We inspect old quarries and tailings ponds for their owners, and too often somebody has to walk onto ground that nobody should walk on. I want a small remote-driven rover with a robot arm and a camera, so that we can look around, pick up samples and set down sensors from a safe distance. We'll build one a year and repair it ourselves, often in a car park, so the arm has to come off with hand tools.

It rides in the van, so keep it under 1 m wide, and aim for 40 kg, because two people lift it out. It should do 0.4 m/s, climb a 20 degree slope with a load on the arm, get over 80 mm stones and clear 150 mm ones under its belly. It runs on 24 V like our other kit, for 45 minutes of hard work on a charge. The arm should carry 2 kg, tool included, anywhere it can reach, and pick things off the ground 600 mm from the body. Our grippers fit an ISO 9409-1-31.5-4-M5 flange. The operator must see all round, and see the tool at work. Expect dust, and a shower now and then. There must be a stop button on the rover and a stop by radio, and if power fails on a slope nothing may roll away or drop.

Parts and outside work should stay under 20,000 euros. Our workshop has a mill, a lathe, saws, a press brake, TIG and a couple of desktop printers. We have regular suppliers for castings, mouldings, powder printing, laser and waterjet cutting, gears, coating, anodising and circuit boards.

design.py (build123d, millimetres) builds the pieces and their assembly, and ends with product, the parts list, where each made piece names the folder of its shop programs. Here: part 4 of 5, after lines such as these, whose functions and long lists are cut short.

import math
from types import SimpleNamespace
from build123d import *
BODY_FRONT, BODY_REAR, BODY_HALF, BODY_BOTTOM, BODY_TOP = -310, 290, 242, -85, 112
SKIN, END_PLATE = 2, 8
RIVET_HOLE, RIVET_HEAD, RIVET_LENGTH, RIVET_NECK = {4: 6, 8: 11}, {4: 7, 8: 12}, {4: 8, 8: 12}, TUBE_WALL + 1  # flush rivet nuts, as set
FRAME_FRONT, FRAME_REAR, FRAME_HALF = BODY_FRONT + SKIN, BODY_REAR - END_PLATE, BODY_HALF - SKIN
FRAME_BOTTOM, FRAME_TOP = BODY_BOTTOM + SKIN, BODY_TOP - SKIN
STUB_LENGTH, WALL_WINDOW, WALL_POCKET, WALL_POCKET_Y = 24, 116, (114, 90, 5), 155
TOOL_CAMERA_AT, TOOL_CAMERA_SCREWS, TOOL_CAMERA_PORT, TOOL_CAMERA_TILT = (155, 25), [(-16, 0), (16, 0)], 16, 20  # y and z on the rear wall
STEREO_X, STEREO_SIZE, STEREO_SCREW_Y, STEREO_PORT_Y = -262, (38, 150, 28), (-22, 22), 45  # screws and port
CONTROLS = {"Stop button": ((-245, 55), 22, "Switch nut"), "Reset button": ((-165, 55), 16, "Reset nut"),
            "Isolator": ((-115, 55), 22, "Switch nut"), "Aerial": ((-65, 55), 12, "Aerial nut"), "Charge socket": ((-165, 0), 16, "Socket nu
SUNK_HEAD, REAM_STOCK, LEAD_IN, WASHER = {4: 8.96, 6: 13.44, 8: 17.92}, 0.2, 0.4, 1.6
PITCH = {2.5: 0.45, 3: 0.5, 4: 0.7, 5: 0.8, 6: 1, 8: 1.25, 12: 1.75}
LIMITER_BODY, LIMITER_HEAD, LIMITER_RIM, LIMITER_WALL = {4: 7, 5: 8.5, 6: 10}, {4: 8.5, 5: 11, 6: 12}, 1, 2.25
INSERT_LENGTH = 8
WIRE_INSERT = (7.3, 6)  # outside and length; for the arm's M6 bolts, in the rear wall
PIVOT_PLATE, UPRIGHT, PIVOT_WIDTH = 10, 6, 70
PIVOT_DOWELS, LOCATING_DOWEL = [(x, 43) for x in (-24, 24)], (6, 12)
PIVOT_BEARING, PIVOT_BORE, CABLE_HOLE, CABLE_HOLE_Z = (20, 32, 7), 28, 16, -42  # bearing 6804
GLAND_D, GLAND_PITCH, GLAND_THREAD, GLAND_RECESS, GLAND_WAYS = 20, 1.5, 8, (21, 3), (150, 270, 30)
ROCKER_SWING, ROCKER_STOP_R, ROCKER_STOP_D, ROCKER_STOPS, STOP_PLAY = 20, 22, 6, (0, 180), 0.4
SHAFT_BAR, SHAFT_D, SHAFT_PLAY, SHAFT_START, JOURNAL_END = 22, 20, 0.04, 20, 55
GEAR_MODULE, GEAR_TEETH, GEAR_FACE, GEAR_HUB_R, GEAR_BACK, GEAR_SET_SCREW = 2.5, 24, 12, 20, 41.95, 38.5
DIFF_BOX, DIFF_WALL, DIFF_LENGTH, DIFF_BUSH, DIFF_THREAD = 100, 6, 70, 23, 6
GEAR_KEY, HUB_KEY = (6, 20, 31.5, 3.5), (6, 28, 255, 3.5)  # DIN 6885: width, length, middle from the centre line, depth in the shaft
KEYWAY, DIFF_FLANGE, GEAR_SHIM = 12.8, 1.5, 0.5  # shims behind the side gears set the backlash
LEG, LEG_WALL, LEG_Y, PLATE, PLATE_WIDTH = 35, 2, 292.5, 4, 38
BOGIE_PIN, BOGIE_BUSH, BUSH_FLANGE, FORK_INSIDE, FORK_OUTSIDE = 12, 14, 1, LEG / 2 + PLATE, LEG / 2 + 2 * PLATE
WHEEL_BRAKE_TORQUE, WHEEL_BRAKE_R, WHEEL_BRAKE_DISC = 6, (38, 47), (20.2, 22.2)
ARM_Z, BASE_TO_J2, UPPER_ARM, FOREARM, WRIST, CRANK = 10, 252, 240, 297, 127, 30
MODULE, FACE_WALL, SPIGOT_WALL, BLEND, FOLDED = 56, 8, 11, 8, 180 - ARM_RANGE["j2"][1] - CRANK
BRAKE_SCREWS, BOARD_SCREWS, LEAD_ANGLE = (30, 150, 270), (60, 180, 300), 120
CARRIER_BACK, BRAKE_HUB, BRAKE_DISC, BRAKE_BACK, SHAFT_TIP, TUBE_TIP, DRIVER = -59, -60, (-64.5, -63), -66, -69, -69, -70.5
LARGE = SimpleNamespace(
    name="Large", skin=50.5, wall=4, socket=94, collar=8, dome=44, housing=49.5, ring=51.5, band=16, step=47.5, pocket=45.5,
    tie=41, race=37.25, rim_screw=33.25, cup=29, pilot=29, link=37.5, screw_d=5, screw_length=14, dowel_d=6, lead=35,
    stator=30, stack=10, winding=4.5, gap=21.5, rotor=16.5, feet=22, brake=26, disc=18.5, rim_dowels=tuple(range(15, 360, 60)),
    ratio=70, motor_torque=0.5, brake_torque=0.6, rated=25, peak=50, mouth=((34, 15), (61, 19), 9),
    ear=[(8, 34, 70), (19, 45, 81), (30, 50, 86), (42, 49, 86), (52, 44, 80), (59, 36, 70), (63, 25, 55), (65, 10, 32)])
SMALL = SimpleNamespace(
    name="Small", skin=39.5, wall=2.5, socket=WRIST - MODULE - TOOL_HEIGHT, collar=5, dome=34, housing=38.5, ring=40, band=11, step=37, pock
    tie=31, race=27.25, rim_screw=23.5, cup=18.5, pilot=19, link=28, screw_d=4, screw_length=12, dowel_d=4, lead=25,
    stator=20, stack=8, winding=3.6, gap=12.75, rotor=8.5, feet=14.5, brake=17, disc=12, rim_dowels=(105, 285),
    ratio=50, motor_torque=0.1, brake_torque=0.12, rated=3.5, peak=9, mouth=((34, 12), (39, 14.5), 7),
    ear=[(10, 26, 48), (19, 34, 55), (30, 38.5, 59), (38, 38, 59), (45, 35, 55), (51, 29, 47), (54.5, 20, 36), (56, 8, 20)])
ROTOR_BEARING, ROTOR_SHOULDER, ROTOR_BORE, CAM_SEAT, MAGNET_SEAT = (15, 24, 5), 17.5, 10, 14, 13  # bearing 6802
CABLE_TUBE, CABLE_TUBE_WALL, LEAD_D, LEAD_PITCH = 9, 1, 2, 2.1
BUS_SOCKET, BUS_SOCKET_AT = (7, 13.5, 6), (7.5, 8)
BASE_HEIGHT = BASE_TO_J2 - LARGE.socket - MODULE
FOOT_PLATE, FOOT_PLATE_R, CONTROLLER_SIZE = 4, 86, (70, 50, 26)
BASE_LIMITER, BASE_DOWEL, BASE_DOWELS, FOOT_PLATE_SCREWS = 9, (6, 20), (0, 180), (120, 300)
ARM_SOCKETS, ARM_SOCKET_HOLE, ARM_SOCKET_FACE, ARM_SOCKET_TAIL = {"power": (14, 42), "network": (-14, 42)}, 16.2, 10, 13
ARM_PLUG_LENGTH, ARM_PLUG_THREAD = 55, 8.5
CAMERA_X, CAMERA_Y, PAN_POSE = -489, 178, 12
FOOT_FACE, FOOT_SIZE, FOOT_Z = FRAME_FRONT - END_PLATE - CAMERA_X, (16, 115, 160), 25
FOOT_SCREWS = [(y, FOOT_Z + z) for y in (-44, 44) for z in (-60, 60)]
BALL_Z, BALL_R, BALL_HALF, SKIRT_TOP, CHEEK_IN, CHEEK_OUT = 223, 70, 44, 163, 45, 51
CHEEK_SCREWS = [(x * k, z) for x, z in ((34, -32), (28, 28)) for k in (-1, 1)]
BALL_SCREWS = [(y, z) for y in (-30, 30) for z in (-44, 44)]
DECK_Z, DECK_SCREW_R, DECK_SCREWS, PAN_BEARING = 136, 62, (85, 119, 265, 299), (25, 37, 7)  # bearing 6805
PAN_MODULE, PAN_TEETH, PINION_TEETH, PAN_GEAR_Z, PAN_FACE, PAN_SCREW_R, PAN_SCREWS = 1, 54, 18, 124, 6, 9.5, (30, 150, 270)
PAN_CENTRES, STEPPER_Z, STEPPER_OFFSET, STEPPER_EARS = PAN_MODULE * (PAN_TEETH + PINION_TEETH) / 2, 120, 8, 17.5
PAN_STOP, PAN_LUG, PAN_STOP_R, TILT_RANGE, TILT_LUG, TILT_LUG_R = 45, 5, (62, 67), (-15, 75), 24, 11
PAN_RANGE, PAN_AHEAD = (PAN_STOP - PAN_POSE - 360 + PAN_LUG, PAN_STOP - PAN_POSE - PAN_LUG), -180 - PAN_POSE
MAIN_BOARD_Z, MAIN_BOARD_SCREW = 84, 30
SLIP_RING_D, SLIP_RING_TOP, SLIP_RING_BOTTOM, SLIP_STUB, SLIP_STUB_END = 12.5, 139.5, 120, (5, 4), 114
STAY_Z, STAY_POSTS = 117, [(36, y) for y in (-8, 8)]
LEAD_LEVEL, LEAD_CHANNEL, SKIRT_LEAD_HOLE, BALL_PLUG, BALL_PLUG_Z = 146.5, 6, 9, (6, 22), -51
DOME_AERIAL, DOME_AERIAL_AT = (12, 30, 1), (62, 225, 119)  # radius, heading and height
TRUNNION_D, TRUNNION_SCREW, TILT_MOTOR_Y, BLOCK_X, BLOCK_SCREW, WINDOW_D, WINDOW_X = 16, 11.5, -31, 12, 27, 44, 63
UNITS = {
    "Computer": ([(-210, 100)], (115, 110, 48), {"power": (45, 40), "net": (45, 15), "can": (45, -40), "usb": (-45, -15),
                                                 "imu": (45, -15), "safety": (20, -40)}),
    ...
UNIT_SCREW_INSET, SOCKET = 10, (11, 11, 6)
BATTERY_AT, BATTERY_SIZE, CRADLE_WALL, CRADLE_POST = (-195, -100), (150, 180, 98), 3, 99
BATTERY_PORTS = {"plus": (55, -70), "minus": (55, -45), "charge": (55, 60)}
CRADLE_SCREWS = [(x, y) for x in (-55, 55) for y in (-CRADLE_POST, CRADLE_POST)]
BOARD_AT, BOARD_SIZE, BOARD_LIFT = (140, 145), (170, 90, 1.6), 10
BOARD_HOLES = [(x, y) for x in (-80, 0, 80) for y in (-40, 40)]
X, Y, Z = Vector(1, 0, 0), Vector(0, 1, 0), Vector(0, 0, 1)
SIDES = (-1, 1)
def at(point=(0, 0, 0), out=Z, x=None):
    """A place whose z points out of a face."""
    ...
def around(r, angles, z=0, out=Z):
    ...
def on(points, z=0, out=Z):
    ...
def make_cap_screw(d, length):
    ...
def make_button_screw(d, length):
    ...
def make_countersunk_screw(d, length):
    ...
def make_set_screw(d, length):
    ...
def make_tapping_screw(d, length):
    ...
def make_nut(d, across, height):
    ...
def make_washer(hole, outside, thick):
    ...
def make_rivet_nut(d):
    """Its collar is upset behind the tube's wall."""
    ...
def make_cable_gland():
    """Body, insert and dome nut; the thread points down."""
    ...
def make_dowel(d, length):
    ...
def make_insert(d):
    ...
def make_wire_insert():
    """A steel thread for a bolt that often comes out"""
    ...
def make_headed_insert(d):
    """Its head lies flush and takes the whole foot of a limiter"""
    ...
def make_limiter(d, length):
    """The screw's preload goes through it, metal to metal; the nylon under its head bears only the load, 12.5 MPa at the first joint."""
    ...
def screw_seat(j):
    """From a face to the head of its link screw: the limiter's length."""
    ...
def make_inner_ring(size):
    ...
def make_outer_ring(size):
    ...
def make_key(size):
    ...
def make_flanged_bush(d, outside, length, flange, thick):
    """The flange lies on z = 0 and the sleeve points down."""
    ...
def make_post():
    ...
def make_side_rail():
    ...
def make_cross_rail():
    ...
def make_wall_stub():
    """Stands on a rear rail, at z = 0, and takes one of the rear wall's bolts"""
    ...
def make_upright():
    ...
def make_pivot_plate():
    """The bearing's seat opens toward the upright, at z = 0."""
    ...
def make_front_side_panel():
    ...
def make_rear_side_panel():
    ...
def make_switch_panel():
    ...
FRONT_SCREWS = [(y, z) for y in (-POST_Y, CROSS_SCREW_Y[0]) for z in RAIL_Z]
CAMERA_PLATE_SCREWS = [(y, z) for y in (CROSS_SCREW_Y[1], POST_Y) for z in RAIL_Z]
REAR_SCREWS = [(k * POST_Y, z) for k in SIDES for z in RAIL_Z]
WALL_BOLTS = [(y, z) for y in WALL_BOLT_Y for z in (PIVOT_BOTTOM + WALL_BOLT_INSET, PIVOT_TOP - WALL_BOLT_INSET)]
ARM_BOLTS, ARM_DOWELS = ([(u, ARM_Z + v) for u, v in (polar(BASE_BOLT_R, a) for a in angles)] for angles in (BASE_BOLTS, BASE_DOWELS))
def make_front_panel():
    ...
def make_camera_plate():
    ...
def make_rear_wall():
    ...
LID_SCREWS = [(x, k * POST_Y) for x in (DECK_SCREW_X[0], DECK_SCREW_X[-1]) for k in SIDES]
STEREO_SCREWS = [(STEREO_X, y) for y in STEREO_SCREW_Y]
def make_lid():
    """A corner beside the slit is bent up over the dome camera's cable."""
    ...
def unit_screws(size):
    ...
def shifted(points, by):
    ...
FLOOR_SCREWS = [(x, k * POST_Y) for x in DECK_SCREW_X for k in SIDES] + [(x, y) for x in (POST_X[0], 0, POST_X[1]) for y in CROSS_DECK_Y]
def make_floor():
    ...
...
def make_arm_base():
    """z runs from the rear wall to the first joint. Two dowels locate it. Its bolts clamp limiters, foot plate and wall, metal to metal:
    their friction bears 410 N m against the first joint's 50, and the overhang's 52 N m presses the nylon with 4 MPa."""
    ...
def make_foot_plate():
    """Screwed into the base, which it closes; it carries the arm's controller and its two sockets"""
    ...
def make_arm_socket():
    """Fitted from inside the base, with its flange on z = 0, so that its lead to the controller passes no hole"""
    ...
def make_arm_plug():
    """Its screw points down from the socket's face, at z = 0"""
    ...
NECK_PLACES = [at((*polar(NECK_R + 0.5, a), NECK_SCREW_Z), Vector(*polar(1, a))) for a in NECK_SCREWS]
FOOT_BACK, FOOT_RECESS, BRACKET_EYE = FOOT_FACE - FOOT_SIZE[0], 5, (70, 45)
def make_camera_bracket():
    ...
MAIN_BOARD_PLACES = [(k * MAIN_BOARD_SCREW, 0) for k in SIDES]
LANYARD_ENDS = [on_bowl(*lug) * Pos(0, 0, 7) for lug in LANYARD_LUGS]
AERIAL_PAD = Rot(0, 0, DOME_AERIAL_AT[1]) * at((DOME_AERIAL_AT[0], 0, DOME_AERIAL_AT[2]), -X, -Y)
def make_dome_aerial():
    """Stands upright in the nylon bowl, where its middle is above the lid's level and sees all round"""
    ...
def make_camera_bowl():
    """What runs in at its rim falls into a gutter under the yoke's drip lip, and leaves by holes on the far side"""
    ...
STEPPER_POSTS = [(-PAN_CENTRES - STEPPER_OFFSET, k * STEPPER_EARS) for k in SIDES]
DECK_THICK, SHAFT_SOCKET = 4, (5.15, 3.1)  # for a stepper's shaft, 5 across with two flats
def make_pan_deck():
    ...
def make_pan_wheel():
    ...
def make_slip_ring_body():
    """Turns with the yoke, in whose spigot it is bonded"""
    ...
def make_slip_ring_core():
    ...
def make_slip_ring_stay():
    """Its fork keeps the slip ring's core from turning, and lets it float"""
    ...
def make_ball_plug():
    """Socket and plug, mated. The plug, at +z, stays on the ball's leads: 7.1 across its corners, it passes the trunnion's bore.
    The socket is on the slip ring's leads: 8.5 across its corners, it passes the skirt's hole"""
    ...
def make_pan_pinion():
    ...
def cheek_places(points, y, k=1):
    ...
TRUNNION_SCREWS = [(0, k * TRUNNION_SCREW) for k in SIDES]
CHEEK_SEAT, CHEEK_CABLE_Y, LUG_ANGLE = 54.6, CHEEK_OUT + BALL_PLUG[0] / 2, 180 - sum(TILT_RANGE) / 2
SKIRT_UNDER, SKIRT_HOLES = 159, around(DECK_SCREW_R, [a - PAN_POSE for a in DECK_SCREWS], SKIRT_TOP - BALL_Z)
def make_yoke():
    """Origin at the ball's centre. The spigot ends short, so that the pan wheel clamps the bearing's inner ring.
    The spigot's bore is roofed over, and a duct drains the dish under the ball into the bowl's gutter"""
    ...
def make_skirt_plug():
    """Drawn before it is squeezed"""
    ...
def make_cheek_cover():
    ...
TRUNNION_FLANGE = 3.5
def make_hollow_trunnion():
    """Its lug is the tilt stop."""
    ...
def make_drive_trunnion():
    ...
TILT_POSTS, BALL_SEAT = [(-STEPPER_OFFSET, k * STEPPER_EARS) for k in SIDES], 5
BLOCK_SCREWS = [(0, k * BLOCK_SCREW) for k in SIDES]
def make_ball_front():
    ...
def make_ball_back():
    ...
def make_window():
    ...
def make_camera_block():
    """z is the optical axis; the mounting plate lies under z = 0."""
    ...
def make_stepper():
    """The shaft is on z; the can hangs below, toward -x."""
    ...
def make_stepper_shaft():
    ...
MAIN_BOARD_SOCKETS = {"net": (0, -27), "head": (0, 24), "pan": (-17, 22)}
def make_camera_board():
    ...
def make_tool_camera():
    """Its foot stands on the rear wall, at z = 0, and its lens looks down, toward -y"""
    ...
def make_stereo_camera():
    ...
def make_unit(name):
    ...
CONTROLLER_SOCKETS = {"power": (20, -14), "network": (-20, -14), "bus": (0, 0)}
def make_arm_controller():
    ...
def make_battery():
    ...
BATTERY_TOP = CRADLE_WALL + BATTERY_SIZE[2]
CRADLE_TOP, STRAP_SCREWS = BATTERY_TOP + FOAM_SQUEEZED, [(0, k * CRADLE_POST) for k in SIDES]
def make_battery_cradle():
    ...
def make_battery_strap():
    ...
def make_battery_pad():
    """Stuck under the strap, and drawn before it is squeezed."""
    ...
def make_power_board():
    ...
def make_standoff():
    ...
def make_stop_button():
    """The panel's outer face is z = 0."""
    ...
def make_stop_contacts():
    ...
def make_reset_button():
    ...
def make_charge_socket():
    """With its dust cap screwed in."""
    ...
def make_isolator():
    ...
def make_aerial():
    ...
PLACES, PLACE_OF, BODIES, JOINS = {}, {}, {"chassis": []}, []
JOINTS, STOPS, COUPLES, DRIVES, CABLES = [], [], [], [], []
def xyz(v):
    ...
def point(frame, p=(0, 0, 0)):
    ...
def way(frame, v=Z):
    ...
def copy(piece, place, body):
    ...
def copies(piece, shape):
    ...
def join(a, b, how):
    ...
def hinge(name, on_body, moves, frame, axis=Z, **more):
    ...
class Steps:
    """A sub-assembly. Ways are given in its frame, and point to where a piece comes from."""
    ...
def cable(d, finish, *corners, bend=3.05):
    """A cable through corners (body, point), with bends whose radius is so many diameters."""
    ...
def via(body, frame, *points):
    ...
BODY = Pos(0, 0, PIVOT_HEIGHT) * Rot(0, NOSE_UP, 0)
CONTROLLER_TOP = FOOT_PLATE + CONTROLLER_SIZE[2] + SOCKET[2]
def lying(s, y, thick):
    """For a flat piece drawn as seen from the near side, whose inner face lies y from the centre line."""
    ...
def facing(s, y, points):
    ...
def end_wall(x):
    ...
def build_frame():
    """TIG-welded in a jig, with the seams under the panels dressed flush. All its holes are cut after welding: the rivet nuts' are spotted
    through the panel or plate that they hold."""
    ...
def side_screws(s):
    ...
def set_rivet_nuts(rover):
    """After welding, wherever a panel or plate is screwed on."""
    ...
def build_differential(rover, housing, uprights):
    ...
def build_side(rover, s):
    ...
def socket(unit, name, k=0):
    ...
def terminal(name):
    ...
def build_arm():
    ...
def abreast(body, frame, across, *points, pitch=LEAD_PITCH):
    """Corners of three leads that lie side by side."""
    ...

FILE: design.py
def arm_cables(base, shells, cone, modules):
    """Three leads from each driver to the next, through the hollow shafts: plus and minus of 1.5 mm2 in PTFE, and the CAN pair.
    Their plugs, 4 across, pass the cable tube one by one. Each run has a loop, so that it is plugged in before its module or link is seated."""

    def port(m, name, *points):
        frame, mouth = m.place * Rot(0, 0, BUS_PORTS[name]), m.size.feet + 2 - BUS_DEPTH * (name == "bore")
        return abreast(m.case, frame, Y, (mouth, 0, SOCKET_LEVEL), pitch=BUS_PITCH) + abreast(m.case, frame, Y, *points)

    def through(m):
        return port(m, "bore", (0, 0, SOCKET_LEVEL), (0, 0, -MODULE))

    def ear_loop(m, shell, top, low, back):
        return abreast(m.output, shell, Y, (0, 0, MODULE / 2), (0, 0, top), (-back, 4, top), (-back, BUS_SOCKET_AT[1], low))

    def to_bus_socket(m, shell, top, low, back):
        x, y, z = bus_pad(m.size)
        return through(m) + ear_loop(m, shell, top, low, back) + abreast(m.output, shell, Y, (x, y, low), (x, y, z - BUS_SOCKET[2]), pitch=BUS_PITCH)

    def from_bus_socket(m, shell, *points):
        side = bus_pad(m.size) + Vector(BUS_SOCKET[0] / 2, 0, -BUS_SOCKET[2] / 2)
        return abreast(m.case, shell, Y, side, side + X * 8, *points) + port(m, "link")

    m1, m2, m3, m4, m5, m6 = modules
    large, small, level = LARGE.socket + MODULE + SOCKET_LEVEL, SMALL.socket + MODULE + SOCKET_LEVEL, -MODULE / 2 - SOCKET_LEVEL
    runs = [
        abreast("chassis", base, Y, (0, 0, CONTROLLER_TOP), (0, 0, 78), (24, 4, 78), (24, 9, 64), (-20, 9, 64), (-20, 4, 88), (0, 0, 88),
                (0, 0, BASE_HEIGHT + 5)) + through(m1)[::-1],
        port(m1, "link") + abreast(m1.case, shells[0], Y, (large, 0, 40), (60, -8, 54))
        + abreast(m1.case, shells[0], Z, (-5, -13, 54), (-5, 13, 54), (46, 14, 51), (46, 0, level)) + port(m2, "link"),
        through(m2) + ear_loop(m2, shells[1], 54, 40, 22) + abreast(m2.output, shells[1], Y, (26, 8, 40), (60, 0, 48), (72, 0, 8), (120, -2, 0))
        + abreast(m2.output, shells[2], Y, (108, 0, 0), (68, 0, 0), (68, 0, level)) + port(m3, "link"),
        to_bus_socket(m3, shells[3], 54, 40, 22), from_bus_socket(m4, shells[3], (57, 0, 50), (large, 0, 40)),
        through(m4) + abreast(m4.output, cone, Y, (0, 0, -5), (0, 0, 50), (-15, 3, 50), (-15, 8, 16), (15, 8, 16), (15, 8, 50), (0, 0, 66))
        + abreast(m4.output, shells[4], Y, (48.5, 0, 0), (48.5, 0, 38), (38, 0, level)) + port(m5, "link"),
        to_bus_socket(m5, shells[5], 49.5, 37, 16), from_bus_socket(m6, shells[5], (36, 0, 44), (small, 0, 42))]
    for run in runs:
        for n in range(1, len(run)):  # no lead crosses its neighbour
            body, p, across = run[n]
            run[n] = body, p, -across if across.dot(run[n - 1][2]) < 0 else across
        for k, colour in zip((-1, 0, 1), ("red", "violet", "black")):
            cable(LEAD_D, f"{colour} rubber", *[(body, p + across * k) for body, p, across in run])


def build_camera():
    camera = BODY * Pos(CAMERA_X, CAMERA_Y, 0)
    pan = camera * Rot(0, 0, PAN_POSE)
    centre = pan * Pos(0, 0, BALL_Z)

    back = Steps("ball back", "ball", centre)
    shell = back.put("Ball back")
    tilt_motor = at((0, TILT_MOTOR_Y, 0), -Y, X)
    tilt = back.unit([("Stepper", "ball"), ("Stepper shaft", "yoke")], tilt_motor, X, 30)
    back.drive("Stepper screw", cheek_places(TILT_POSTS, TILT_MOTOR_Y + 0.8), 12)
    front = Steps("ball front", "ball", centre)
    half = front.put("Ball front")
    join(front.put("Window", at((WINDOW_X - 2, 0, 0), X), X, 5), half, "glue")
    front.put("Camera block", at((BLOCK_X, 0, 0), X, Y), -X, 60)
    front.drive("Short tapping screw", [at((BLOCK_X - 2, y, z), -X) for y, z in BLOCK_SCREWS])
    back.group(front, X, 20)
    back.drive("Tapping screw", [at((-BALL_SEAT, y, z), -X) for y, z in BALL_SCREWS], 60)

    head = Steps("camera head", "chassis", camera)
    deck = head.put("Pan deck")
    outer, inner = head.unit([("Pan bearing outer", "chassis"), ("Pan bearing inner", "yoke")], Pos(0, 0, DECK_Z), Z, 12)
    turned_by = Rot(0, 0, PAN_POSE)
    fork = Steps("yoke with slip ring", "yoke", camera)
    yoke = fork.put("Yoke", turned_by * Pos(0, 0, BALL_Z))
    ring_body, _ = fork.unit([("Slip ring body", "yoke"), ("Slip ring core", "chassis")], source=-Z, travel=10)
    head.group(fork, Z, 45)
    wheel = head.put("Pan wheel", turned_by, -Z, 20, "yoke")
    head.drive("Long tapping screw", [turned_by * p for p in around(PAN_SCREW_R, PAN_SCREWS, PAN_GEAR_Z, -Z)], 25, "yoke")
    drive = Steps("pan drive", "chassis", camera * Pos(-PAN_CENTRES, 0, STEPPER_Z))
    mesh = Rot(0, 0, 180 / PINION_TEETH - PAN_POSE * PAN_TEETH / PINION_TEETH)
    motor = [copy("Stepper", drive.frame, "chassis"), copy("Stepper shaft", drive.frame * mesh, "pan pinion")]
    drive.step(motor)
    pinion = drive.put("Pan pinion", mesh * Pos(0, 0, PAN_GEAR_Z - STEPPER_Z), Z, 10, "pan pinion")
    head.group(drive, -Z, 20)
    head.drive("Stepper screw", on(STEPPER_POSTS, STEPPER_Z - 0.8, -Z))
    head.put("Slip ring stay", Pos(0, 0, STAY_Z - SKIN), X, 50)
    head.drive("Short tapping screw", on(STAY_POSTS, STAY_Z - SKIN, -Z))
    # The pan bearing is bedded in epoxy, which takes up the scatter of its sintered seats.
    JOINS.extend([[outer, deck, "glue"], [inner, yoke, "glue"], [pinion, motor[1], "glue"], [ring_body, yoke, "glue"]])

    whole = Steps("dome camera", "chassis", camera)
    whole.put("Camera bracket")
    bowl = whole.put("Camera bowl", source=Z, travel=25)
    for place in NECK_PLACES:
        whole.drive("Neck screw", [place], 16)
    whole.put("Camera board", Pos(0, 0, MAIN_BOARD_Z), Z, 80)
    whole.drive("Short tapping screw", on(MAIN_BOARD_PLACES, MAIN_BOARD_Z + 1.6), 80)
    join(whole.put("Dome aerial", AERIAL_PAD, Z, 55), bowl, "glue")
    whole.group(head, Z, 60)  # slip ring and pan motor are plugged into the board first, with the head held above the bowl
    whole.drive("Tapping screw", around(DECK_SCREW_R, DECK_SCREWS, DECK_Z + DECK_THICK), 40)
    for plug in whole.drive("Skirt plug", [turned_by * Pos(0, 0, BALL_Z) * p for p in SKIRT_HOLES], body="yoke"):
        join(plug, yoke, "press")
    whole.group(back, Z, 150)  # its plug is parked in its side hole, and drawn out through the cheek before the hollow trunnion goes over it
    local = camera.inverse() * centre
    for k, piece in ((-1, "Drive trunnion"), (1, "Hollow trunnion")):
        pin = whole.put(piece, local * at((0, k * CHEEK_OUT, 0), Y * k, X), way(local, Y * k), 25, "yoke")
        if k > 0:
            STOPS.extend({"joint": "tilt", "at": limit, "between": [shell, pin]} for limit in TILT_RANGE)
            join(whole.put("Ball plug", local * Pos(0, CHEEK_CABLE_Y, BALL_PLUG_Z), way(local, Y), 20, "yoke"), yoke, "glue")
        whole.drive("Short tapping screw", [local * p for p in cheek_places(TRUNNION_SCREWS, CHEEK_OUT + TRUNNION_FLANGE, k)], body="yoke")
        whole.put("Cheek cover", local * Rot(0, 0, 90 - 90 * k), way(local, Y * k), 25, "yoke")
        whole.drive("Short tapping screw", [local * p for p in cheek_places(CHEEK_SCREWS, CHEEK_SEAT, k)], 25, "yoke")

    hinge("pan", "chassis", "yoke", centre, range=list(PAN_RANGE))
    STOPS.extend({"joint": "pan", "at": limit, "between": [yoke, deck]} for limit in PAN_RANGE)
    hinge("pan pinion", "chassis", "pan pinion", drive.frame)
    hinge("tilt", "yoke", "ball", centre, -Y, range=list(TILT_RANGE))
    COUPLES.append({"follows": "pan pinion", "drive": "pan", "ratio": -PAN_TEETH / PINION_TEETH, "between": [pinion, wheel]})
    DRIVES.append({"joint": "pan", "by": motor, "rated": 0.1, "peak": 0.18, "speed": 30})
    DRIVES.append({"joint": "tilt", "by": tilt[::-1], "rated": 0.04, "peak": 0.07, "speed": 30})

    plug = {name: (x, y, MAIN_BOARD_Z + 6.6) for name, (x, y) in MAIN_BOARD_SOCKETS.items()}

    def to_slip_ring(d, finish, x, *start):
        """A loop in the ball takes the tilt. The lead ends in the plug on the cheek; from its socket the slip ring's own lead runs down."""
        over = CHEEK_OUT + TRUNNION_FLANGE + 5
        cable(d, finish, *via("ball", centre, *start, (x, 4, -40), (x, 20, -40)),
              *via("yoke", centre, (x, 20, 0), (x, over, 0), (x, over, -17), (x, CHEEK_CABLE_Y, -25), (x, CHEEK_CABLE_Y, BALL_PLUG_Z + BALL_PLUG[1])))
        cable(d, finish, *via("yoke", pan, (x, CHEEK_CABLE_Y, BALL_Z + BALL_PLUG_Z), (x, CHEEK_CABLE_Y, LEAD_LEVEL), (x, 0, LEAD_LEVEL),
                              (x, 0, SLIP_RING_TOP)))

    to_slip_ring(2, "grey rubber", 1.5, (BLOCK_X - 2, 4, 0), (1.5, 4, 0))
    for k, colour in zip(SIDES, ("yellow", "blue")):
        tail, lane = -STEPPER_OFFSET - 15 + k, -1 + 0.7 * k
        to_slip_ring(1.2, f"{colour} rubber", lane, (tail, TILT_MOTOR_Y + 17, 0), (tail, 4, 0), (lane, 4, -22))
        cable(1.2, f"{colour} rubber", *via("chassis", camera * Pos(0, 0, 0.7 * k), (tail - PAN_CENTRES, 0, STEPPER_Z - 17 - 0.7 * k),
                                            (tail - PAN_CENTRES, 0, 97), (-46, 34, 97), (-17 + k, 44, 98), (-17 + k, 22, 98),
                                            Vector(plug["pan"]) + Vector(k, 0, -0.7 * k)))
    cable(3, "black rubber", *via("chassis", camera, (0, 0, SLIP_STUB_END), (0, 0, 104), (44, 24, 104), (26, 52, 104), (0, 44, 104),
                                  (*plug["head"][:2], 104), plug["head"]))
    # The network cable and the aerial's run side by side, down the neck, along the bracket and in under the lid's flap.
    home = Vector(CAMERA_X, CAMERA_Y, 0)
    flap, net = Vector(-274, 165, 110.6) - home, socket("Network switch", "b") - home
    cable(4, "black rubber", *via("chassis", camera, plug["net"], (*plug["net"][:2], 103), (2, -1.5, 103), (2, -1.5, 5), (FOOT_FACE - 6, -1.5, 15),
                                  (FOOT_FACE - 5, -1.5, 117.6), flap, (flap.X, flap.Y, 20), (net.X, net.Y, 20), net))
    slit, radio, feed = Vector(-273, 160, 111.6) - home, socket("Radio", "dome") - home, AERIAL_PAD * Pos(0, -12, DOME_AERIAL[2])
    cable(2.8, "black rubber", *via("chassis", camera, feed.position, point(feed, Z * 16), (-3, -5, 100), (-3, -5, 5), (FOOT_FACE - 6, -5.3, 15),
                                    (FOOT_FACE - 5, -5.3, 114), slit, (slit.X, slit.Y, 84), (radio.X, radio.Y, 84), radio))
    start, end = LANYARD_ENDS
    cable(3, "black rubber", *via("chassis", camera, start.position, point(start, Z * 26), (88, -44, -14), (82, -12, -76), (60, 30, -60),
                                  (56, 42, 0), point(end, Z * 16), end.position), bend=9)  # lanyard
    return whole


def hop(d, finish, a, b, height):
    """A cable inside the body, from one upright socket to another."""
    cable(d, finish, *via("chassis", BODY, a, (a.X, a.Y, height), (b.X, b.Y, height), b))


def build_electrics(rover):
    floor = Steps("floor", "chassis", BODY)
    plate = floor.put("Floor", Pos(0, 0, BODY_BOTTOM))
    holes = shifted(BOARD_HOLES, BOARD_AT)
    standoffs = [copy("Standoff", BODY * p, "chassis") for p in on(holes, BODY_BOTTOM)]
    floor.step(standoffs, -Z, 14)
    JOINS.extend([name, plate, "press"] for name in standoffs)  # clinched
    rover.group(floor, -Z, 20)
    rover.drive("Panel screw", on(FLOOR_SCREWS, BODY_BOTTOM, -Z))
    rover.put("Power board", Pos(*BOARD_AT, BODY_BOTTOM + BOARD_LIFT), Z, 200)
    rover.drive("Board screw", on(holes, BODY_BOTTOM + BOARD_LIFT + BOARD_SIZE[2]))
    for name, (places, size, _) in UNITS.items():
        for place in places:
            rover.put(name, Pos(*place, FRAME_BOTTOM), Z, 200)
            rover.drive("Deck screw", on(shifted(unit_screws(size), place), BODY_BOTTOM, -Z))
    pack = Pos(*BATTERY_AT, FRAME_BOTTOM)
    holder = Steps("battery cradle", "chassis", BODY * pack)
    cradle = holder.put("Battery cradle")
    JOINS.extend([name, cradle, "press"] for name in holder.drive("Insert M4", on(STRAP_SCREWS, CRADLE_TOP), 12))  # melted in
    rover.group(holder, Z, 200)
    rover.drive("Cradle screw", on(shifted(CRADLE_SCREWS, BATTERY_AT), BODY_BOTTOM, -Z))
    rover.put("Battery", pack * Pos(0, 0, CRADLE_WALL), Z, 200)
    strap = Steps("battery strap", "chassis", BODY * pack * Pos(0, 0, CRADLE_TOP))
    join(strap.put("Battery strap"), strap.put("Battery pad", source=-Z, travel=10), "glue")
    rover.group(strap, Z, 120)
    rover.drive("Deck screw", [pack * p for p in on(STRAP_SCREWS, CRADLE_TOP + SKIN)])

def wire_body():
    def to_panel(d, finish, start, name, depth, height, dx=0, dz=0):
        (x, z), y = CONTROLS[name][0], BODY_HALF - depth
        cable(d, finish, *via("chassis", BODY, start, (start.X, start.Y, height), (x + dx, y - 10 - 7 * d, z + dz), (x + dx, y, z + dz)))

    def to_arm(d, finish, start, name, *past):
        """To its plug in the rear wall's window; and in the base, from the socket to the controller."""
        (y, z), (u, v), foot = ARM_SOCKETS[name], CONTROLLER_SOCKETS[name], Pos(BODY_REAR, 0, ARM_Z)
        end = BODY_REAR + FOOT_PLATE - ARM_SOCKET_FACE + ARM_PLUG_THREAD - ARM_PLUG_LENGTH
        cable(d, finish, *via("chassis", BODY, start, (start.X, start.Y, 25), *past, (end - 40, y, ARM_Z + z), (end, y, ARM_Z + z)))
        cable(d, finish, *via("chassis", BODY * foot, (FOOT_PLATE + ARM_SOCKET_TAIL, y, z), (CONTROLLER_TOP + 17, y, z),
                              (CONTROLLER_TOP + 17, u, v), (CONTROLLER_TOP, u, v)))

    battery = {name: Vector(*shifted([p], BATTERY_AT)[0], FRAME_BOTTOM + BATTERY_TOP + SOCKET[2]) for name, p in BATTERY_PORTS.items()}
    hop(7, "red rubber", battery["plus"], socket("Main fuse", "in"), 50)
    hop(7, "black rubber", battery["minus"], terminal("minus"), 56)
    to_panel(7, "red rubber", socket("Main fuse", "out"), "Isolator", 40, 80, dz=5)
    to_panel(7, "red rubber", terminal("battery"), "Isolator", 40, 30, dz=-5)
    hop(7, "red rubber", terminal("feed"), socket("Contactor", "in"), 10)
    hop(7, "red rubber", terminal("drives"), socket("Contactor", "out"), 10)
    to_panel(4, "red rubber", battery["charge"], "Charge socket", 19, 45)
    hop(3, "blue rubber", terminal("coil"), socket("Contactor", "coil"), 20)
    hop(3, "red rubber", terminal("stop"), socket("Safety relay", "power"), 0)
    hop(3, "blue rubber", terminal("relay"), socket("Safety relay", "outputs"), 5)
    hop(3, "yellow rubber", socket("Contactor", "mirror"), socket("Safety relay", "mirror"), -5)
    hop(3, "grey rubber", socket("Computer", "safety"), socket("Safety relay", "computer"), 66)
    for k in SIDES:
        to_panel(3, "yellow rubber", socket("Safety relay", "stop") + Vector(2 * k, 0), "Stop button", 47, 72 + 2 * k, dx=5.2 * k)
    to_panel(3, "yellow rubber", socket("Safety relay", "reset"), "Reset button", 33, 90)
    hop(4, "red rubber", terminal("converter"), socket("Converter", "in"), 30)
    hop(3, "red rubber", socket("Converter", "a"), socket("Computer", "power"), 0)
    hop(3, "red rubber", socket("Converter", "b"), socket("Network switch", "power"), -10)
    for k, name in enumerate(("front", "middle", "rear")):
        hop(6, "red rubber", terminal(name), socket("Wheel driver", "power", k), -10)
        hop(3, "violet rubber", socket("Wheel driver", "out", k - 1) if k else socket("Computer", "can"), socket("Wheel driver", "in", k),
            -15 if k else 55)
    hop(4, "blue rubber", socket("Computer", "net"), socket("Network switch", "d"), 5)
    hop(4, "blue rubber", socket("Radio", "net"), socket("Network switch", "a"), -15)
    hop(3, "grey rubber", socket("Inertial sensor", "data"), socket("Computer", "imu"), 30)
    to_panel(3, "black rubber", socket("Radio", "aerial"), "Aerial", 14, 40)
    usb = socket("Computer", "usb")
    cable(4, "black rubber", *via("chassis", BODY, usb, (usb.X, usb.Y, 20), (-140, 110, 40), (-140, 20, 60), (STEREO_X, STEREO_PORT_Y, 60),
                                  (STEREO_X, STEREO_PORT_Y, BODY_TOP)))  # slack, so that the lid lifts off
    to_arm(5, "red rubber", terminal("arm"), "power")
    to_arm(4, "blue rubber", socket("Network switch", "c"), "network", (-45, 70, 25), (60, 70, 25))
    net = socket("Network switch", "e")
    cable(4, "blue rubber", *via("chassis", BODY, net, (net.X, net.Y, 25), (-30, 125, 25), (250, *TOOL_CAMERA_AT), (BODY_REAR, *TOOL_CAMERA_AT)))


def build_rover():
    rover = Steps("rover", "chassis", BODY)
    frame, housing, rails, uprights = build_frame()
    rover.group(frame)
    set_rivet_nuts(rover)
    build_differential(rover, housing, uprights)
    build_electrics(rover)

    for s in SIDES:
        for piece in ("Front side panel" if s < 0 else "Switch panel", "Rear side panel"):
            panel = rover.put(piece, lying(s, FRAME_HALF, SKIN), Y * s, 10)
            if piece != "Switch panel":
                JOINS.extend([panel, rail, "glue"] for rail in rails[s])  # its free end is held by double-sided tape
        rover.drive("Panel screw", facing(s, BODY_HALF, side_screws(s)))
    for piece, (spot, _, nut) in CONTROLS.items():
        place, = facing(1, BODY_HALF, [spot])
        rover.put(piece, place, Y, 45)
        rover.drive(nut, [place * at((0, 0, -SKIN), -Z)], 45)
        if piece == "Stop button":
            rover.put("Stop contacts", place, -Y, 20)
    rover.put("Front panel", end_wall(BODY_FRONT), -X, 10)
    rover.drive("Panel screw", [at((BODY_FRONT, y, z), -X) for y, z in FRONT_SCREWS])
    rover.put("Camera plate", end_wall(FRAME_FRONT - END_PLATE), -X, 10)
    rover.drive("Plate screw", [at((FRAME_FRONT - END_PLATE, y, z), -X) for y, z in CAMERA_PLATE_SCREWS])
    rover.group(build_camera(), -X, 20)
    seats = [at((CAMERA_X + FOOT_BACK + FOOT_RECESS, CAMERA_Y + y, z), -X) for y, z in FOOT_SCREWS]
    rover.drive("Washer", seats, 10)
    rover.drive("Bracket screw", [p * Pos(0, 0, WASHER) for p in seats], 25)

    wall = Steps("rear wall", "chassis", BODY)
    plate = wall.put("Rear wall", end_wall(FRAME_REAR))
    JOINS.extend([dowel, plate, "press"] for dowel in wall.drive("Base dowel", [at((FRAME_REAR, y, z), X) for y, z in ARM_DOWELS]))
    for insert in wall.drive("Wire insert", [at((BODY_REAR - 0.25, y, z), X) for y, z in ARM_BOLTS]):
        join(insert, plate, "press")  # wound in, and held by its own spring
    wall.put("Tool camera", at((BODY_REAR, *TOOL_CAMERA_AT), X, Y), X, 15)
    wall.drive("Deck screw", [at((FRAME_REAR + WALL_POCKET[2], y, z), -X) for y, z in shifted(TOOL_CAMERA_SCREWS, TOOL_CAMERA_AT)])
    rover.group(wall, X, 20)
    rover.drive("Plate screw", [at((BODY_REAR, y, z), X) for y, z in REAR_SCREWS])
    rover.drive("Wall bolt", [at((BODY_REAR, y, z), X) for y, z in WALL_BOLTS], 25)
    arm, tool = build_arm()
    rover.steps += arm

    wheels = [wheel for s in SIDES for wheel in build_side(rover, s)]
    hinge("idler", "chassis", "idler", BODY)

    lid = Steps("lid", "chassis", BODY)
    lid.put("Lid", Pos(0, 0, FRAME_TOP))
    lid.put("Stereo camera", Pos(STEREO_X, 0, BODY_TOP), Z, 10)
    lid.drive("Board screw", on(STEREO_SCREWS, FRAME_TOP, -Z))
    rover.group(lid, Z, 20)
    rover.drive("Panel screw", on(LID_SCREWS, BODY_TOP))
    wire_body()
    return rover.steps, wheels, tool


if __name__ == "__main__":
    order, wheels, tool = build_rover()
    assembly = Compound(children=[
        *copies("Post", make_post()),  # Post
        *copies("Side rail", make_side_rail()),  # Side rail
        *copies("Cross rail", make_cross_rail()),  # Cross rail
        *copies("Wall stub", make_wall_stub()),  # Wall stub
        *copies("Upright", make_upright()),  # Upright
        *copies("Differential housing", make_differential_housing()),  # Differential housing
        *copies("Pivot plate", make_pivot_plate()),  # Pivot plate
        *copies("Front side panel", make_front_side_panel()),  # Front side panel
        *copies("Rear side panel", make_rear_side_panel()),  # Rear side panel
        *copies("Switch panel", make_switch_panel()),  # Switch panel
        *copies("Front panel", make_front_panel()),  # Front panel
        *copies("Lid", make_lid()),  # Lid
        *copies("Floor", make_floor()),  # Floor
        *copies("Camera plate", make_camera_plate()),  # Camera plate
        *copies("Rear wall", make_rear_wall()),  # Rear wall
        *copies("Differential cover", make_differential_cover()),  # Differential cover
        *copies("Half shaft", make_half_shaft()),  # Half shaft
        *copies("Idler pin", make_idler_pin()),  # Idler pin
        *copies("Idler sleeve", make_idler_sleeve()),  # Idler sleeve
        *copies("Rocker hub", make_rocker_hub()),  # Rocker hub
        *copies("Knee spacer", make_knee_spacer()),  # Knee spacer
        *copies("Shaft cap", make_shaft_cap()),  # Shaft cap
        *copies("Inner knee plate", make_inner_knee_plate()),  # Inner knee plate
        *copies("Outer knee plate", make_outer_knee_plate()),  # Outer knee plate
        *copies("Fork strap", make_fork_strap()),  # Fork strap
        *copies("Long leg", make_long_leg()),  # Long leg
        *copies("Front strut", make_front_strut()),  # Front strut
        *copies("Middle strut", make_middle_strut()),  # Middle strut
        *copies("Leg plug", make_leg_plug()),  # Leg plug
        *copies("Axle plug", make_axle_plug()),  # Axle plug
        *copies("Bogie", make_bogie()),  # Bogie
        *copies("Bogie pin", make_bogie_pin()),  # Bogie pin
        *copies("Bogie stop pin", make_bogie_stop_pin()),  # Bogie stop pin
        *copies("Drum", make_drum()),  # Drum
        *copies("Petal disc", make_petal_disc()),  # Petal disc
        *copies("Spoked disc", make_spoked_disc()),  # Spoked disc
        *copies("Arm base", make_arm_base()),  # Arm base
        *copies("Foot plate", make_foot_plate()),  # Foot plate
        *copies("Large link", make_large_link()),  # Large link
        *copies("Upper arm", make_upper_arm()),  # Upper arm
        *copies("Forearm", make_forearm()),  # Forearm
        *copies("Small link", make_small_link()),  # Small link
        *copies("Large housing", make_large_housing()),  # Large housing
        *copies("Large band", make_large_band()),  # Large band
        *copies("Large carrier", make_large_carrier()),  # Large carrier
        *copies("Large rotor shaft", make_large_rotor_shaft()),  # Large rotor shaft
        *copies("Large flange", make_large_flange()),  # Large flange
        *copies("Forearm flange", make_forearm_flange()),  # Forearm flange
        *copies("Small housing", make_small_housing()),  # Small housing
        *copies("Small band", make_small_band()),  # Small band
        *copies("Small carrier", make_small_carrier()),  # Small carrier
        *copies("Small rotor shaft", make_small_rotor_shaft()),  # Small rotor shaft
        *copies("Small flange", make_small_flange()),  # Small flange
        *copies("Tool flange", make_tool_flange()),  # Tool flange
        *copies("Cable tube", make_cable_tube()),  # Cable tube
        *copies("Camera bracket", make_camera_bracket()),  # Camera bracket
        *copies("Camera bowl", make_camera_bowl()),  # Camera bowl
        *copies("Pan deck", make_pan_deck()),  # Pan deck
        *copies("Pan wheel", make_pan_wheel()),  # Pan wheel
        *copies("Pan pinion", make_pan_pinion()),  # Pan pinion
        *copies("Slip ring stay", make_slip_ring_stay()),  # Slip ring stay
        *copies("Yoke", make_yoke()),  # Yoke
        *copies("Cheek cover", make_cheek_cover()),  # Cheek cover
        *copies("Drive trunnion", make_drive_trunnion()),  # Drive trunnion
        *copies("Hollow trunnion", make_hollow_trunnion()),  # Hollow trunnion
        *copies("Ball front", make_ball_front()),  # Ball front
        *copies("Ball back", make_ball_back()),  # Ball back
        *copies("Battery cradle", make_battery_cradle()),  # Battery cradle
        *copies("Battery strap", make_battery_strap()),  # Battery strap
        *copies("Power board", make_power_board()),  # Power board
        *copies("Panel screw", make_button_screw(4, 10)),  # Panel screw
        *copies("Pin screw", make_button_screw(5, 8)),  # Pin screw
        *copies("Neck screw", make_tapping_screw(3.5, 13)),  # Neck screw
        *copies("Pivot screw", make_button_screw(5, 16)),  # Pivot screw
        *copies("Deck screw", make_button_screw(4, 8)),  # Deck screw
        *copies("Washer", make_washer(6.4, 12, WASHER)),  # Washer
        *copies("Plate screw", make_countersunk_screw(4, 16)),  # Plate screw
        *copies("Wall bolt", make_countersunk_screw(8, 20)),  # Wall bolt
        *copies("Bracket screw", make_button_screw(6, 20)),  # Bracket screw
        *copies("Controller screw", make_countersunk_screw(4, 10)),  # Controller screw
        *copies("Base bolt", make_cap_screw(6, 20)),  # Base bolt
        *copies("Board screw", make_button_screw(3, 6)),  # Board screw
        *copies("Cradle screw", make_tapping_screw(4.2, 13)),  # Cradle screw
        *copies("Set screw", make_set_screw(5, 10)),  # Set screw
        *copies("Hub screw", make_cap_screw(5, 14)),  # Hub screw
        *copies("Cap screw", make_countersunk_screw(6, 20)),  # Cap screw
        *copies("Leg screw", make_button_screw(4, 16)),  # Leg screw
        *copies("Strap screw", make_button_screw(4, 8)),  # Strap screw
        *copies("Tie bolt", make_button_screw(4, 45)),  # Tie bolt
        *copies("Tie nut", make_nut(4, 7, 3.2)),  # Tie nut
        *copies("Cover screw", make_button_screw(4, 10)),  # Cover screw
        *copies("Drum screw", make_cap_screw(3, 10)),  # Drum screw
        *copies("Axle nut", make_nut(12, 18, 10.8)),  # Axle nut
        *copies("Large link screw", make_cap_screw(LARGE.screw_d, LARGE.screw_length)),  # Large link screw
        *copies("Small link screw", make_cap_screw(SMALL.screw_d, SMALL.screw_length)),  # Small link screw
        *copies("Tie screw", make_cap_screw(3, 40)),  # Tie screw
        *copies("Rim screw", make_cap_screw(3, 12)),  # Rim screw
        *copies("Driver screw", make_cap_screw(2.5, 12)),  # Driver screw
        *copies("Brake screw", make_cap_screw(2.5, 16)),  # Brake screw
        *copies("Large limiter", make_limiter(LARGE.screw_d, screw_seat(LARGE))),  # Large limiter
        *copies("Small limiter", make_limiter(SMALL.screw_d, screw_seat(SMALL))),  # Small limiter
        *copies("Base limiter", make_limiter(6, BASE_LIMITER)),  # Base limiter
        *copies("Base dowel", make_dowel(*BASE_DOWEL)),  # Base dowel
        *copies("Locating dowel", make_dowel(*LOCATING_DOWEL)),  # Locating dowel
        *copies("Tie dowel", make_dowel(GEAR_DOWEL, TIE_DOWEL_LENGTH)),  # Tie dowel
        *copies("Rim dowel", make_dowel(GEAR_DOWEL, RIM_DOWEL_LENGTH)),  # Rim dowel
        *copies("Plug pin", make_spring_pin()),  # Plug pin
        *copies("Large dowel", make_dowel(LARGE.dowel_d, DOWEL_LENGTH)),  # Large dowel
        *copies("Small dowel", make_dowel(SMALL.dowel_d, DOWEL_LENGTH)),  # Small dowel
        *copies("Insert M5", make_headed_insert(5)),  # Insert M5
        *copies("Headed insert M4", make_headed_insert(4)),  # Headed insert M4
        *copies("Insert M4", make_insert(4)),  # Insert M4
        *copies("Wire insert", make_wire_insert()),  # Wire insert
        *copies("Stepper screw", make_tapping_screw(3.5, 9.5)),  # Stepper screw
        *copies("Short tapping screw", make_tapping_screw(2.9, 9.5)),  # Short tapping screw
        *copies("Tapping screw", make_tapping_screw(2.9, 13)),  # Tapping screw
        *copies("Long tapping screw", make_tapping_screw(2.9, 19)),  # Long tapping screw
        *copies("Standoff", make_standoff()),  # Standoff
        *copies("Pivot bearing outer", make_outer_ring(PIVOT_BEARING)),  # Pivot bearing outer
        *copies("Pivot bearing inner", make_inner_ring(PIVOT_BEARING)),  # Pivot bearing inner
        *copies("Rotor bearing outer", make_outer_ring(ROTOR_BEARING)),  # Rotor bearing outer
        *copies("Rotor bearing inner", make_inner_ring(ROTOR_BEARING)),  # Rotor bearing inner
        *copies("Pan bearing outer", make_outer_ring(PAN_BEARING)),  # Pan bearing outer
        *copies("Pan bearing inner", make_inner_ring(PAN_BEARING)),  # Pan bearing inner
        *copies("Side gear", make_side_gear()),  # Side gear
        *copies("Idler gear", make_idler_gear()),  # Idler gear
        *copies("Differential bush", make_flanged_bush(SHAFT_D, DIFF_BUSH, 10, 30, DIFF_FLANGE)),  # Differential bush
        *copies("Bogie bush", make_flanged_bush(BOGIE_PIN, BOGIE_BUSH, PLATE, 20, BUSH_FLANGE)),  # Bogie bush
        *copies("Gear shim", make_washer(SHAFT_D, 28, GEAR_SHIM)),  # Gear shim
        *copies("Shim", make_washer(BOGIE_PIN, 18, 1)),  # Shim
        *copies("Large washer", make_washer(5.3, 15, 1)),  # Large washer
        *copies("Rocker stop pin", make_dowel(ROCKER_STOP_D, 20)),  # Rocker stop pin
        *copies("Rivet nut", make_rivet_nut(4)),  # Rivet nut
        *copies("Wall nut", make_rivet_nut(8)),  # Wall nut
        *copies("Motor plug", make_motor_plug()),  # Motor plug
        *copies("Encoder lead sleeve", make_lead_sleeve()),  # Encoder lead sleeve
        *copies("Large felt ring", make_felt_ring(LARGE)),  # Large felt ring
        *copies("Small felt ring", make_felt_ring(SMALL)),  # Small felt ring
        *copies("Skirt plug", make_skirt_plug()),  # Skirt plug
        *copies("Battery pad", make_battery_pad()),  # Battery pad
        *copies("Cable bush", make_flanged_bush(13, CABLE_HOLE - 0.2, PIVOT_PLATE - GLAND_RECESS[1], 19, 1)),  # Cable bush
        *copies("Cable gland", make_cable_gland()),  # Cable gland
        *copies("Gear key", make_key(GEAR_KEY)),  # Gear key
        *copies("Hub key", make_key(HUB_KEY)),  # Hub key
        *copies("Cable tie", make_cable_tie()),  # Cable tie
        *copies("Hub motor stator", make_hub_motor_stator()),  # Hub motor stator
        *copies("Hub motor shell", make_hub_motor_shell()),  # Hub motor shell
        *copies("Front motor cover", make_hub_motor_cover()),  # Front motor cover
        *copies("Rear motor cover", make_hub_motor_cover()),  # Rear motor cover
        *copies("Large stator", make_stator(LARGE)),  # Large stator
        *copies("Large rotor", make_rotor(LARGE)),  # Large rotor
        *copies("Large brake body", make_brake_body(LARGE)),  # Large brake body
        *copies("Large brake disc", make_brake_disc(LARGE)),  # Large brake disc
        *copies("Large circular spline", make_circular_spline(LARGE)),  # Large circular spline
        *copies("Large flexspline", make_flexspline(LARGE)),  # Large flexspline
        *copies("Large wave generator", make_wave_generator(LARGE)),  # Large wave generator
        *copies("Large slewing outer", make_slewing_outer(LARGE)),  # Large slewing outer
        *copies("Large slewing inner", make_slewing_inner(LARGE)),  # Large slewing inner
        *copies("Large encoder track", make_encoder_track(LARGE)),  # Large encoder track
        *copies("Large encoder reader", make_encoder_reader(LARGE)),  # Large encoder reader
        *copies("Large driver", make_joint_driver(LARGE)),  # Large driver
        *copies("Small stator", make_stator(SMALL)),  # Small stator
        *copies("Small rotor", make_rotor(SMALL)),  # Small rotor
        *copies("Small brake body", make_brake_body(SMALL)),  # Small brake body
        *copies("Small brake disc", make_brake_disc(SMALL)),  # Small brake disc
        *copies("Small circular spline", make_circular_spline(SMALL)),  # Small circular spline
        *copies("Small flexspline", make_flexspline(SMALL)),  # Small flexspline
        *copies("Small wave generator", make_wave_generator(SMALL)),  # Small wave generator
        *copies("Small slewing outer", make_slewing_outer(SMALL)),  # Small slewing outer
        *copies("Small slewing inner", make_slewing_inner(SMALL)),  # Small slewing inner
        *copies("Small encoder track", make_encoder_track(SMALL)),  # Small encoder track
        *copies("Small encoder reader", make_encoder_reader(SMALL)),  # Small encoder reader
        *copies("Small driver", make_joint_driver(SMALL)),  # Small driver
        *copies("Rotor magnet", make_rotor_magnet()),  # Rotor magnet
        *copies("Arm controller", make_arm_controller()),  # Arm controller
        *copies("Arm power socket", make_arm_socket()),  # Arm power socket
        *copies("Arm network socket", make_arm_socket()),  # Arm network socket
        *copies("Arm power plug", make_arm_plug()),  # Arm power plug
        *copies("Arm network plug", make_arm_plug()),  # Arm network plug
        *copies("Bus socket", make_bus_socket()),  # Bus socket
        *copies("Stepper", make_stepper()),  # Stepper
        *copies("Stepper shaft", make_stepper_shaft()),  # Stepper shaft
        *copies("Window", make_window()),  # Window
        *copies("Camera block", make_camera_block()),  # Camera block
        *copies("Camera board", make_camera_board()),  # Camera board
        *copies("Slip ring body", make_slip_ring_body()),  # Slip ring body
        *copies("Slip ring core", make_slip_ring_core()),  # Slip ring core
        *copies("Ball plug", make_ball_plug()),  # Ball plug
        *copies("Stereo camera", make_stereo_camera()),  # Stereo camera
        *copies("Tool camera", make_tool_camera()),  # Tool camera
        *copies("Computer", make_unit("Computer")),  # Computer
        *copies("Converter", make_unit("Converter")),  # Converter
        *copies("Network switch", make_unit("Network switch")),  # Network switch
        *copies("Radio", make_unit("Radio")),  # Radio
        *copies("Inertial sensor", make_unit("Inertial sensor")),  # Inertial sensor
        *copies("Wheel driver", make_unit("Wheel driver")),  # Wheel driver
        *copies("Contactor", make_unit("Contactor")),  # Contactor
        *copies("Main fuse", make_unit("Main fuse")),  # Main fuse
        *copies("Safety relay", make_unit("Safety relay")),  # Safety relay
        *copies("Battery", make_battery()),  # Battery
        *copies("Stop button", make_stop_button()),  # Stop button
        *copies("Stop contacts", make_stop_contacts()),  # Stop contacts
        *copies("Reset button", make_reset_button()),  # Reset button
        *copies("Reset nut", make_nut(16, 18, 3)),  # Reset nut
        *copies("Charge socket", make_charge_socket()),  # Charge socket
        *copies("Socket nut", make_nut(16, 19, 3)),  # Socket nut
        *copies("Isolator", make_isolator()),  # Isolator
        *copies("Switch nut", make_nut(22, 27, 5)),  # Switch nut
        *copies("Aerial", make_aerial()),  # Aerial
        *copies("Dome aerial", make_dome_aerial()),  # Dome aerial
        *copies("Aerial nut", make_nut(12, 18, 6)),  # Aerial nut
    ])

    def made(name, material, finish):
        return {name: {"folder": name.lower().replace(" ", "_"), "material": material, "finish": finish}}

    def bought(name, material, finish, grams, tapped=None):
        return {"bought": name, "material": material, "finish": finish, "grams": grams, **({"threads": tapped} if tapped else {})}

    def threads(places, d, depth, male=False, pitch=None):
        return [{"male": male, "d": d, "pitch": pitch or PITCH.get(d, 1.5), "from": xyz(p.position), "to": xyz(point(p, -Z * depth))}
                for p in places]

    def unit_threads(name):
        return threads(on(unit_screws(UNITS[name][1]), 0, -Z), 4, 8)

    def rivet_nut(d, grams):
        return {**bought(f"blind rivet nut M{d}, small flush head, sheet 0.5-3, steel", "zinc steel", "zinc steel", grams,
                         threads([at((0, 0, -RIVET_NECK))], d, RIVET_LENGTH[d] - RIVET_NECK)), "set": True}

    def limiter(d, length, grams):
        return bought(f"headed compression limiter for M{d}, {LIMITER_BODY[d]} x {length}, head {LIMITER_HEAD[d]}, knurled", "brass", "brass", grams)

    def arm_socket(kind):
        mouth = [at((0, 0, ARM_SOCKET_FACE))]
        return bought(f"circular connector M12 {kind}, panel socket for rear mounting, with a short plugged lead", "brass", "nickel", 20,
                      threads(mouth, 16, ARM_SOCKET_FACE, male=True) + threads(mouth, 12, ARM_PLUG_THREAD + 0.5, pitch=1))

    def arm_plug(kind):
        return bought(f"circular cable plug M12 {kind}, straight", "PA6 and brass", "black plastic", 23,
                      threads([at()], 12, ARM_PLUG_THREAD, male=True, pitch=1))

    def motor_name(j):
        return f"frameless torque motor {2 * j.stator} x {j.stack}, 24 V, {j.motor_torque} N m, with thermistor"

    def gear_name(j):
        return f"polymer strain wave reducer, component set {105 if j is LARGE else 80}, {j.ratio} to 1, {j.rated} N m"

    def ring_name(j):
        kind = "aluminium rings, steel wire races, 150 N m tilting moment" if j is LARGE else "polymer rings with brass threads, 15 N m tilting moment"
        return f"slewing ring ball bearing {2 * j.cup + 1:g} x {2 * j.pocket:g}, {kind}"

    def brake_name(j):
        return f"spring-applied power-off brake {2 * j.brake} x {-MODULE - BRAKE_BACK}, hollow shaft, 24 V, {j.brake_torque} N m"

    def brake_threads(j):
        return threads(around(j.feet, BOARD_SCREWS, BRAKE_BACK, -Z), 2.5, BRAKE_THREAD)

    def track_name(j):
        return f"absolute ring encoder {2 * j.race - 1:g} with a conductive plastic track"

    def drive_name(j):
        return f"round servo drive {2 * j.pilot - 1}, 24 V, {15 if j is LARGE else 8} A peak phase current, CAN, with rotor angle sensor and brake output"

    PANEL_PAINT, ARM_PLASTIC = "#2b2d31 paint", "#27282c plastic"
    HUB_MOTOR = f"brushless hub motor 132, 24 V 100 W, 5 N m, with spring-applied power-off brake {WHEEL_BRAKE_TORQUE} N m, Hall sensors, sealed bearings"
    SLIP_RING = "capsule slip ring 12.5 x 19.5, one HD video channel and eight ways of 1.5 A, with plugged leads"
    POWER_CODE, NETWORK_CODE = "L, 4 pins, 63 V 16 A", "D, 4 pins, Ethernet"
    STEPPER, STOP_BUTTON = "geared stepper motor 28, bipolar, 12 V, 1:64, 0.07 N m", "emergency stop button 22 mm, twist release, 2 NC"

    product = {
        "name": "Scorpius prototype rover with robot arm",
        "yearly": 1,
        "pieces": {
            **made("Post", "aluminium 6061-T6", "aluminium"),
            **made("Side rail", "aluminium 6061-T6", "aluminium"),
            **made("Cross rail", "aluminium 6061-T6", "aluminium"),
            **made("Wall stub", "aluminium 6061-T6", "aluminium"),
            **made("Upright", "aluminium 6061-T6", "aluminium"),
            **made("Differential housing", "aluminium 6061-T6", "aluminium"),
            **made("Pivot plate", "aluminium 6061-T6", "black paint"),
            **made("Front side panel", "aluminium 5052-H32", PANEL_PAINT),
            **made("Rear side panel", "aluminium 5052-H32", PANEL_PAINT),
            **made("Switch panel", "aluminium 5052-H32", PANEL_PAINT),
            **made("Front panel", "aluminium 5052-H32", PANEL_PAINT),
            **made("Lid", "aluminium 5052-H32", PANEL_PAINT),
            **made("Floor", "aluminium 5052-H32", PANEL_PAINT),
            **made("Camera plate", "aluminium 6061-T6", "aluminium"),
            **made("Rear wall", "aluminium 6061-T6", "aluminium"),

            **made("Differential cover", "aluminium 5052-H32", "aluminium"),
            **made("Half shaft", "alloy steel 42CrMo4", "blackened steel"),
            **made("Idler pin", "alloy steel 42CrMo4", "blackened steel"),
            **made("Idler sleeve", "acetal (POM)", "white plastic"),
            **made("Rocker hub", "aluminium 7075-T6", "aluminium"),
            **made("Knee spacer", "aluminium 6061-T6", "aluminium"),
            **made("Shaft cap", "stainless steel 303", "steel"),
            **made("Inner knee plate", "aluminium 7075-T6", "aluminium"),
            **made("Outer knee plate", "aluminium 7075-T6", "aluminium"),
            **made("Fork strap", "aluminium 7075-T6", "aluminium"),
            **made("Long leg", "aluminium 6061-T6", "aluminium"),
            **made("Front strut", "aluminium 6061-T6", "aluminium"),
            **made("Middle strut", "aluminium 6061-T6", "aluminium"),
            **made("Leg plug", "aluminium 6061-T6", "aluminium"),
            **made("Axle plug", "aluminium 6061-T6", "aluminium"),
            **made("Bogie", "PA12", "#9c2a22 plastic"),
            **made("Bogie pin", "stainless steel 303", "steel"),
            **made("Bogie stop pin", "alloy steel 42CrMo4", "blackened steel"),
            **made("Drum", "PA12", "black plastic"),
            **made("Petal disc", "aluminium 5052-H32", "aluminium"),
            **made("Spoked disc", "aluminium 5052-H32", "aluminium"),
            **made("Arm base", "PA12", ARM_PLASTIC),
            **made("Foot plate", "aluminium 6061-T6", "aluminium"),
            **made("Large link", "PA12", ARM_PLASTIC),
            **made("Upper arm", "PA12", ARM_PLASTIC),
            **made("Forearm", "PA12", ARM_PLASTIC),
            **made("Small link", "PA12", ARM_PLASTIC),
            **made("Large housing", "aluminium 6061-T6", "black anodised"),
            **made("Large band", "acetal (POM)", "#fa7a1c plastic"),
            **made("Large carrier", "aluminium 6061-T6", "aluminium"),
            **made("Large rotor shaft", "aluminium 7075-T6", "aluminium"),
            **made("Large flange", "aluminium 6061-T6", "aluminium"),
            **made("Forearm flange", "aluminium 6061-T6", "aluminium"),
            **made("Small housing", "aluminium 6061-T6", "black anodised"),
            **made("Small band", "acetal (POM)", "#fa7a1c plastic"),
            **made("Small carrier", "aluminium 6061-T6", "aluminium"),
            **made("Small rotor shaft", "aluminium 7075-T6", "aluminium"),
            **made("Small flange", "aluminium 6061-T6", "aluminium"),
            **made("Tool flange", "aluminium 6061-T6", "aluminium"),
            **made("Cable tube", "PA6", "grey plastic"),
            **made("Camera bracket", "PA12", "white plastic"),
            **made("Camera bowl", "PA12", "white plastic"),
            **made("Pan deck", "PA12", "black plastic"),
            **made("Pan wheel", "PA12", "white plastic"),
            **made("Pan pinion", "PA12", "white plastic"),
            **made("Slip ring stay", "aluminium 5052-H32", "aluminium"),
            **made("Yoke", "PA12", "black plastic"),
            **made("Cheek cover", "PA12", "black plastic"),
            **made("Drive trunnion", "PA12", "black plastic"),
            **made("Hollow trunnion", "PA12", "black plastic"),
            **made("Ball front", "PA12", "black plastic"),
            **made("Ball back", "PA12", "black plastic"),
            **made("Battery cradle", "PA12", "black plastic"),
            **made("Battery strap", "aluminium 5052-H32", "aluminium"),
            **made("Power board", "FR4", "green"),
            "Panel screw": {"bought": "ISO7380 M4x10", "finish": "zinc steel"},
            "Pin screw": {"bought": "ISO7380 M5x8", "finish": "zinc steel"},
            "Neck screw": {"bought": "TAPPING 3.5x13"},
            "Pivot screw": {"bought": "ISO7380 M5x16", "finish": "zinc steel"},
            "Deck screw": {"bought": "ISO7380 M4x8", "finish": "zinc steel"},
            "Washer": {"bought": "ISO7089 M6"},
            "Plate screw": {"bought": "ISO10642 M4x16", "finish": "blackened steel"},
            "Wall bolt": {"bought": "ISO10642 M8x20", "finish": "blackened steel"},
            "Bracket screw": {"bought": "ISO7380 M6x20", "finish": "zinc steel"},
            "Controller screw": {"bought": "ISO10642 M4x10", "finish": "zinc steel"},
            "Base bolt": {"bought": "ISO4762 M6x20", "finish": "zinc steel"},
            "Board screw": {"bought": "ISO7380 M3x6", "finish": "zinc steel"},
            "Cradle screw": {"bought": "TAPPING 4.2x13"},
            "Set screw": {"bought": "ISO4026 M5x10"},
            "Hub screw": {"bought": "ISO4762 M5x14"},
            "Cap screw": {"bought": "ISO10642 M6x20", "finish": "zinc steel"},
            "Leg screw": {"bought": "ISO7380 M4x16", "finish": "zinc steel"},
            "Strap screw": {"bought": "ISO7380 M4x8", "finish": "zinc steel"},
            "Tie bolt": {"bought": "ISO7380 M4x45", "finish": "zinc steel"},
            "Tie nut": {"bought": "ISO4032 M4"},
            "Cover screw": {"bought": "ISO7380 M4x10", "finish": "zinc steel"},
            "Drum screw": {"bought": "ISO4762 M3x10", "finish": "blackened steel"},
            "Axle nut": {"bought": "ISO4032 M12", "finish": "blackened steel"},
            "Large link screw": {"bought": "ISO4762 M5x14", "finish": "blackened steel"},
            "Small link screw": {"bought": "ISO4762 M4x12", "finish": "blackened steel"},
            "Tie screw": {"bought": "ISO4762 M3x40"},
            "Rim screw": {"bought": "ISO4762 M3x12"},
            "Driver screw": {"bought": "ISO4762 M2.5x12"},
            "Brake screw": {"bought": "ISO4762 M2.5x16"},
            "Locating dowel": {"bought": "ISO2338 6x12"},
            "Base dowel": {"bought": "ISO2338 6x20"},
            "Tie dowel": {"bought": "ISO2338 4x32"},
            "Rim dowel": {"bought": "ISO2338 4x8"},
            "Large dowel": {"bought": "ISO2338 6x12"},
            "Small dowel": {"bought": "ISO2338 4x12"},
            "Insert M5": bought("headed heat-set insert M5, 7 x 8, head 9", "brass", "brass", 1.5, threads([at()], 5, INSERT_LENGTH)),
            "Headed insert M4": bought("headed heat-set insert M4, 6 x 8, head 7.5", "brass", "brass", 1.2, threads([at()], 4, INSERT_LENGTH)),
            "Insert M4": {"bought": "INSERT M4x8"},
            "Wire insert": bought("wire thread insert M6 x 6, stainless steel", "stainless steel 304", "steel", 0.4,
                                  threads([at()], 6, WIRE_INSERT[1])),
            "Stepper screw": {"bought": "TAPPING 3.5x9.5"},
            "Short tapping screw": {"bought": "TAPPING 2.9x9.5", "finish": "blackened steel"},
            "Tapping screw": {"bought": "TAPPING 2.9x13"},
            "Long tapping screw": {"bought": "TAPPING 2.9x19"},
            "Standoff": {"bought": "STANDOFF M3x10"},
            "Pivot bearing outer": {"bought": "BEARING 6804"},
            "Pivot bearing inner": {"bought": "BEARING 6804"},
            "Rotor bearing outer": {"bought": "BEARING 6802"},
            "Rotor bearing inner": {"bought": "BEARING 6802"},
            "Pan bearing outer": {"bought": "BEARING 6805"},
            "Pan bearing inner": {"bought": "BEARING 6805"},
            "Side gear": bought("mitre gear, case-hardened, module 2.5, 24 teeth, bore 20 with keyway", "case-hardening steel 16MnCr5",
                                "steel", 210, threads([at((GEAR_HUB_R, 0, GEAR_SET_SCREW), X)], 5, 10)),
            "Idler gear": bought("mitre gear, case-hardened, module 2.5, 24 teeth, running bore 20", "case-hardening steel 16MnCr5",
                                 "steel", 215),
            "Differential bush": bought("flanged composite bush 20 x 23 x 11.5, flange 30", "steel with a bronze and PTFE lining", "steel",
                                        12),
            "Bogie bush": bought("flanged plain bush 12 x 14 x 5, flange 20, plastic", "PA6", "black plastic", 0.5),
            "Gear shim": bought("shim ring 20 x 28 x 0.5, steel, DIN 988", "steel", "steel", 1.2),
            "Shim": bought("shim ring 12 x 18 x 1, steel, DIN 988", "steel", "steel", 1.1),
            "Large washer": bought("large washer ISO7093 M5, 15 x 1", "mild steel", "zinc steel", 1.2),
            "Rocker stop pin": bought("hardened dowel pin 6 m6 x 20, steel, ISO 8734", "hardened steel", "steel", 4.4),
            "Rivet nut": rivet_nut(4, 1.2),
            "Wall nut": rivet_nut(8, 5.3),
            "Plug pin": bought("slotted spring pin 3 x 35, ISO 8752", "spring steel", "blackened steel", 1.2),
            "Large limiter": limiter(LARGE.screw_d, screw_seat(LARGE), 2.7),
            "Small limiter": limiter(SMALL.screw_d, screw_seat(SMALL), 1.4),
            "Base limiter": limiter(6, BASE_LIMITER, 3.9),
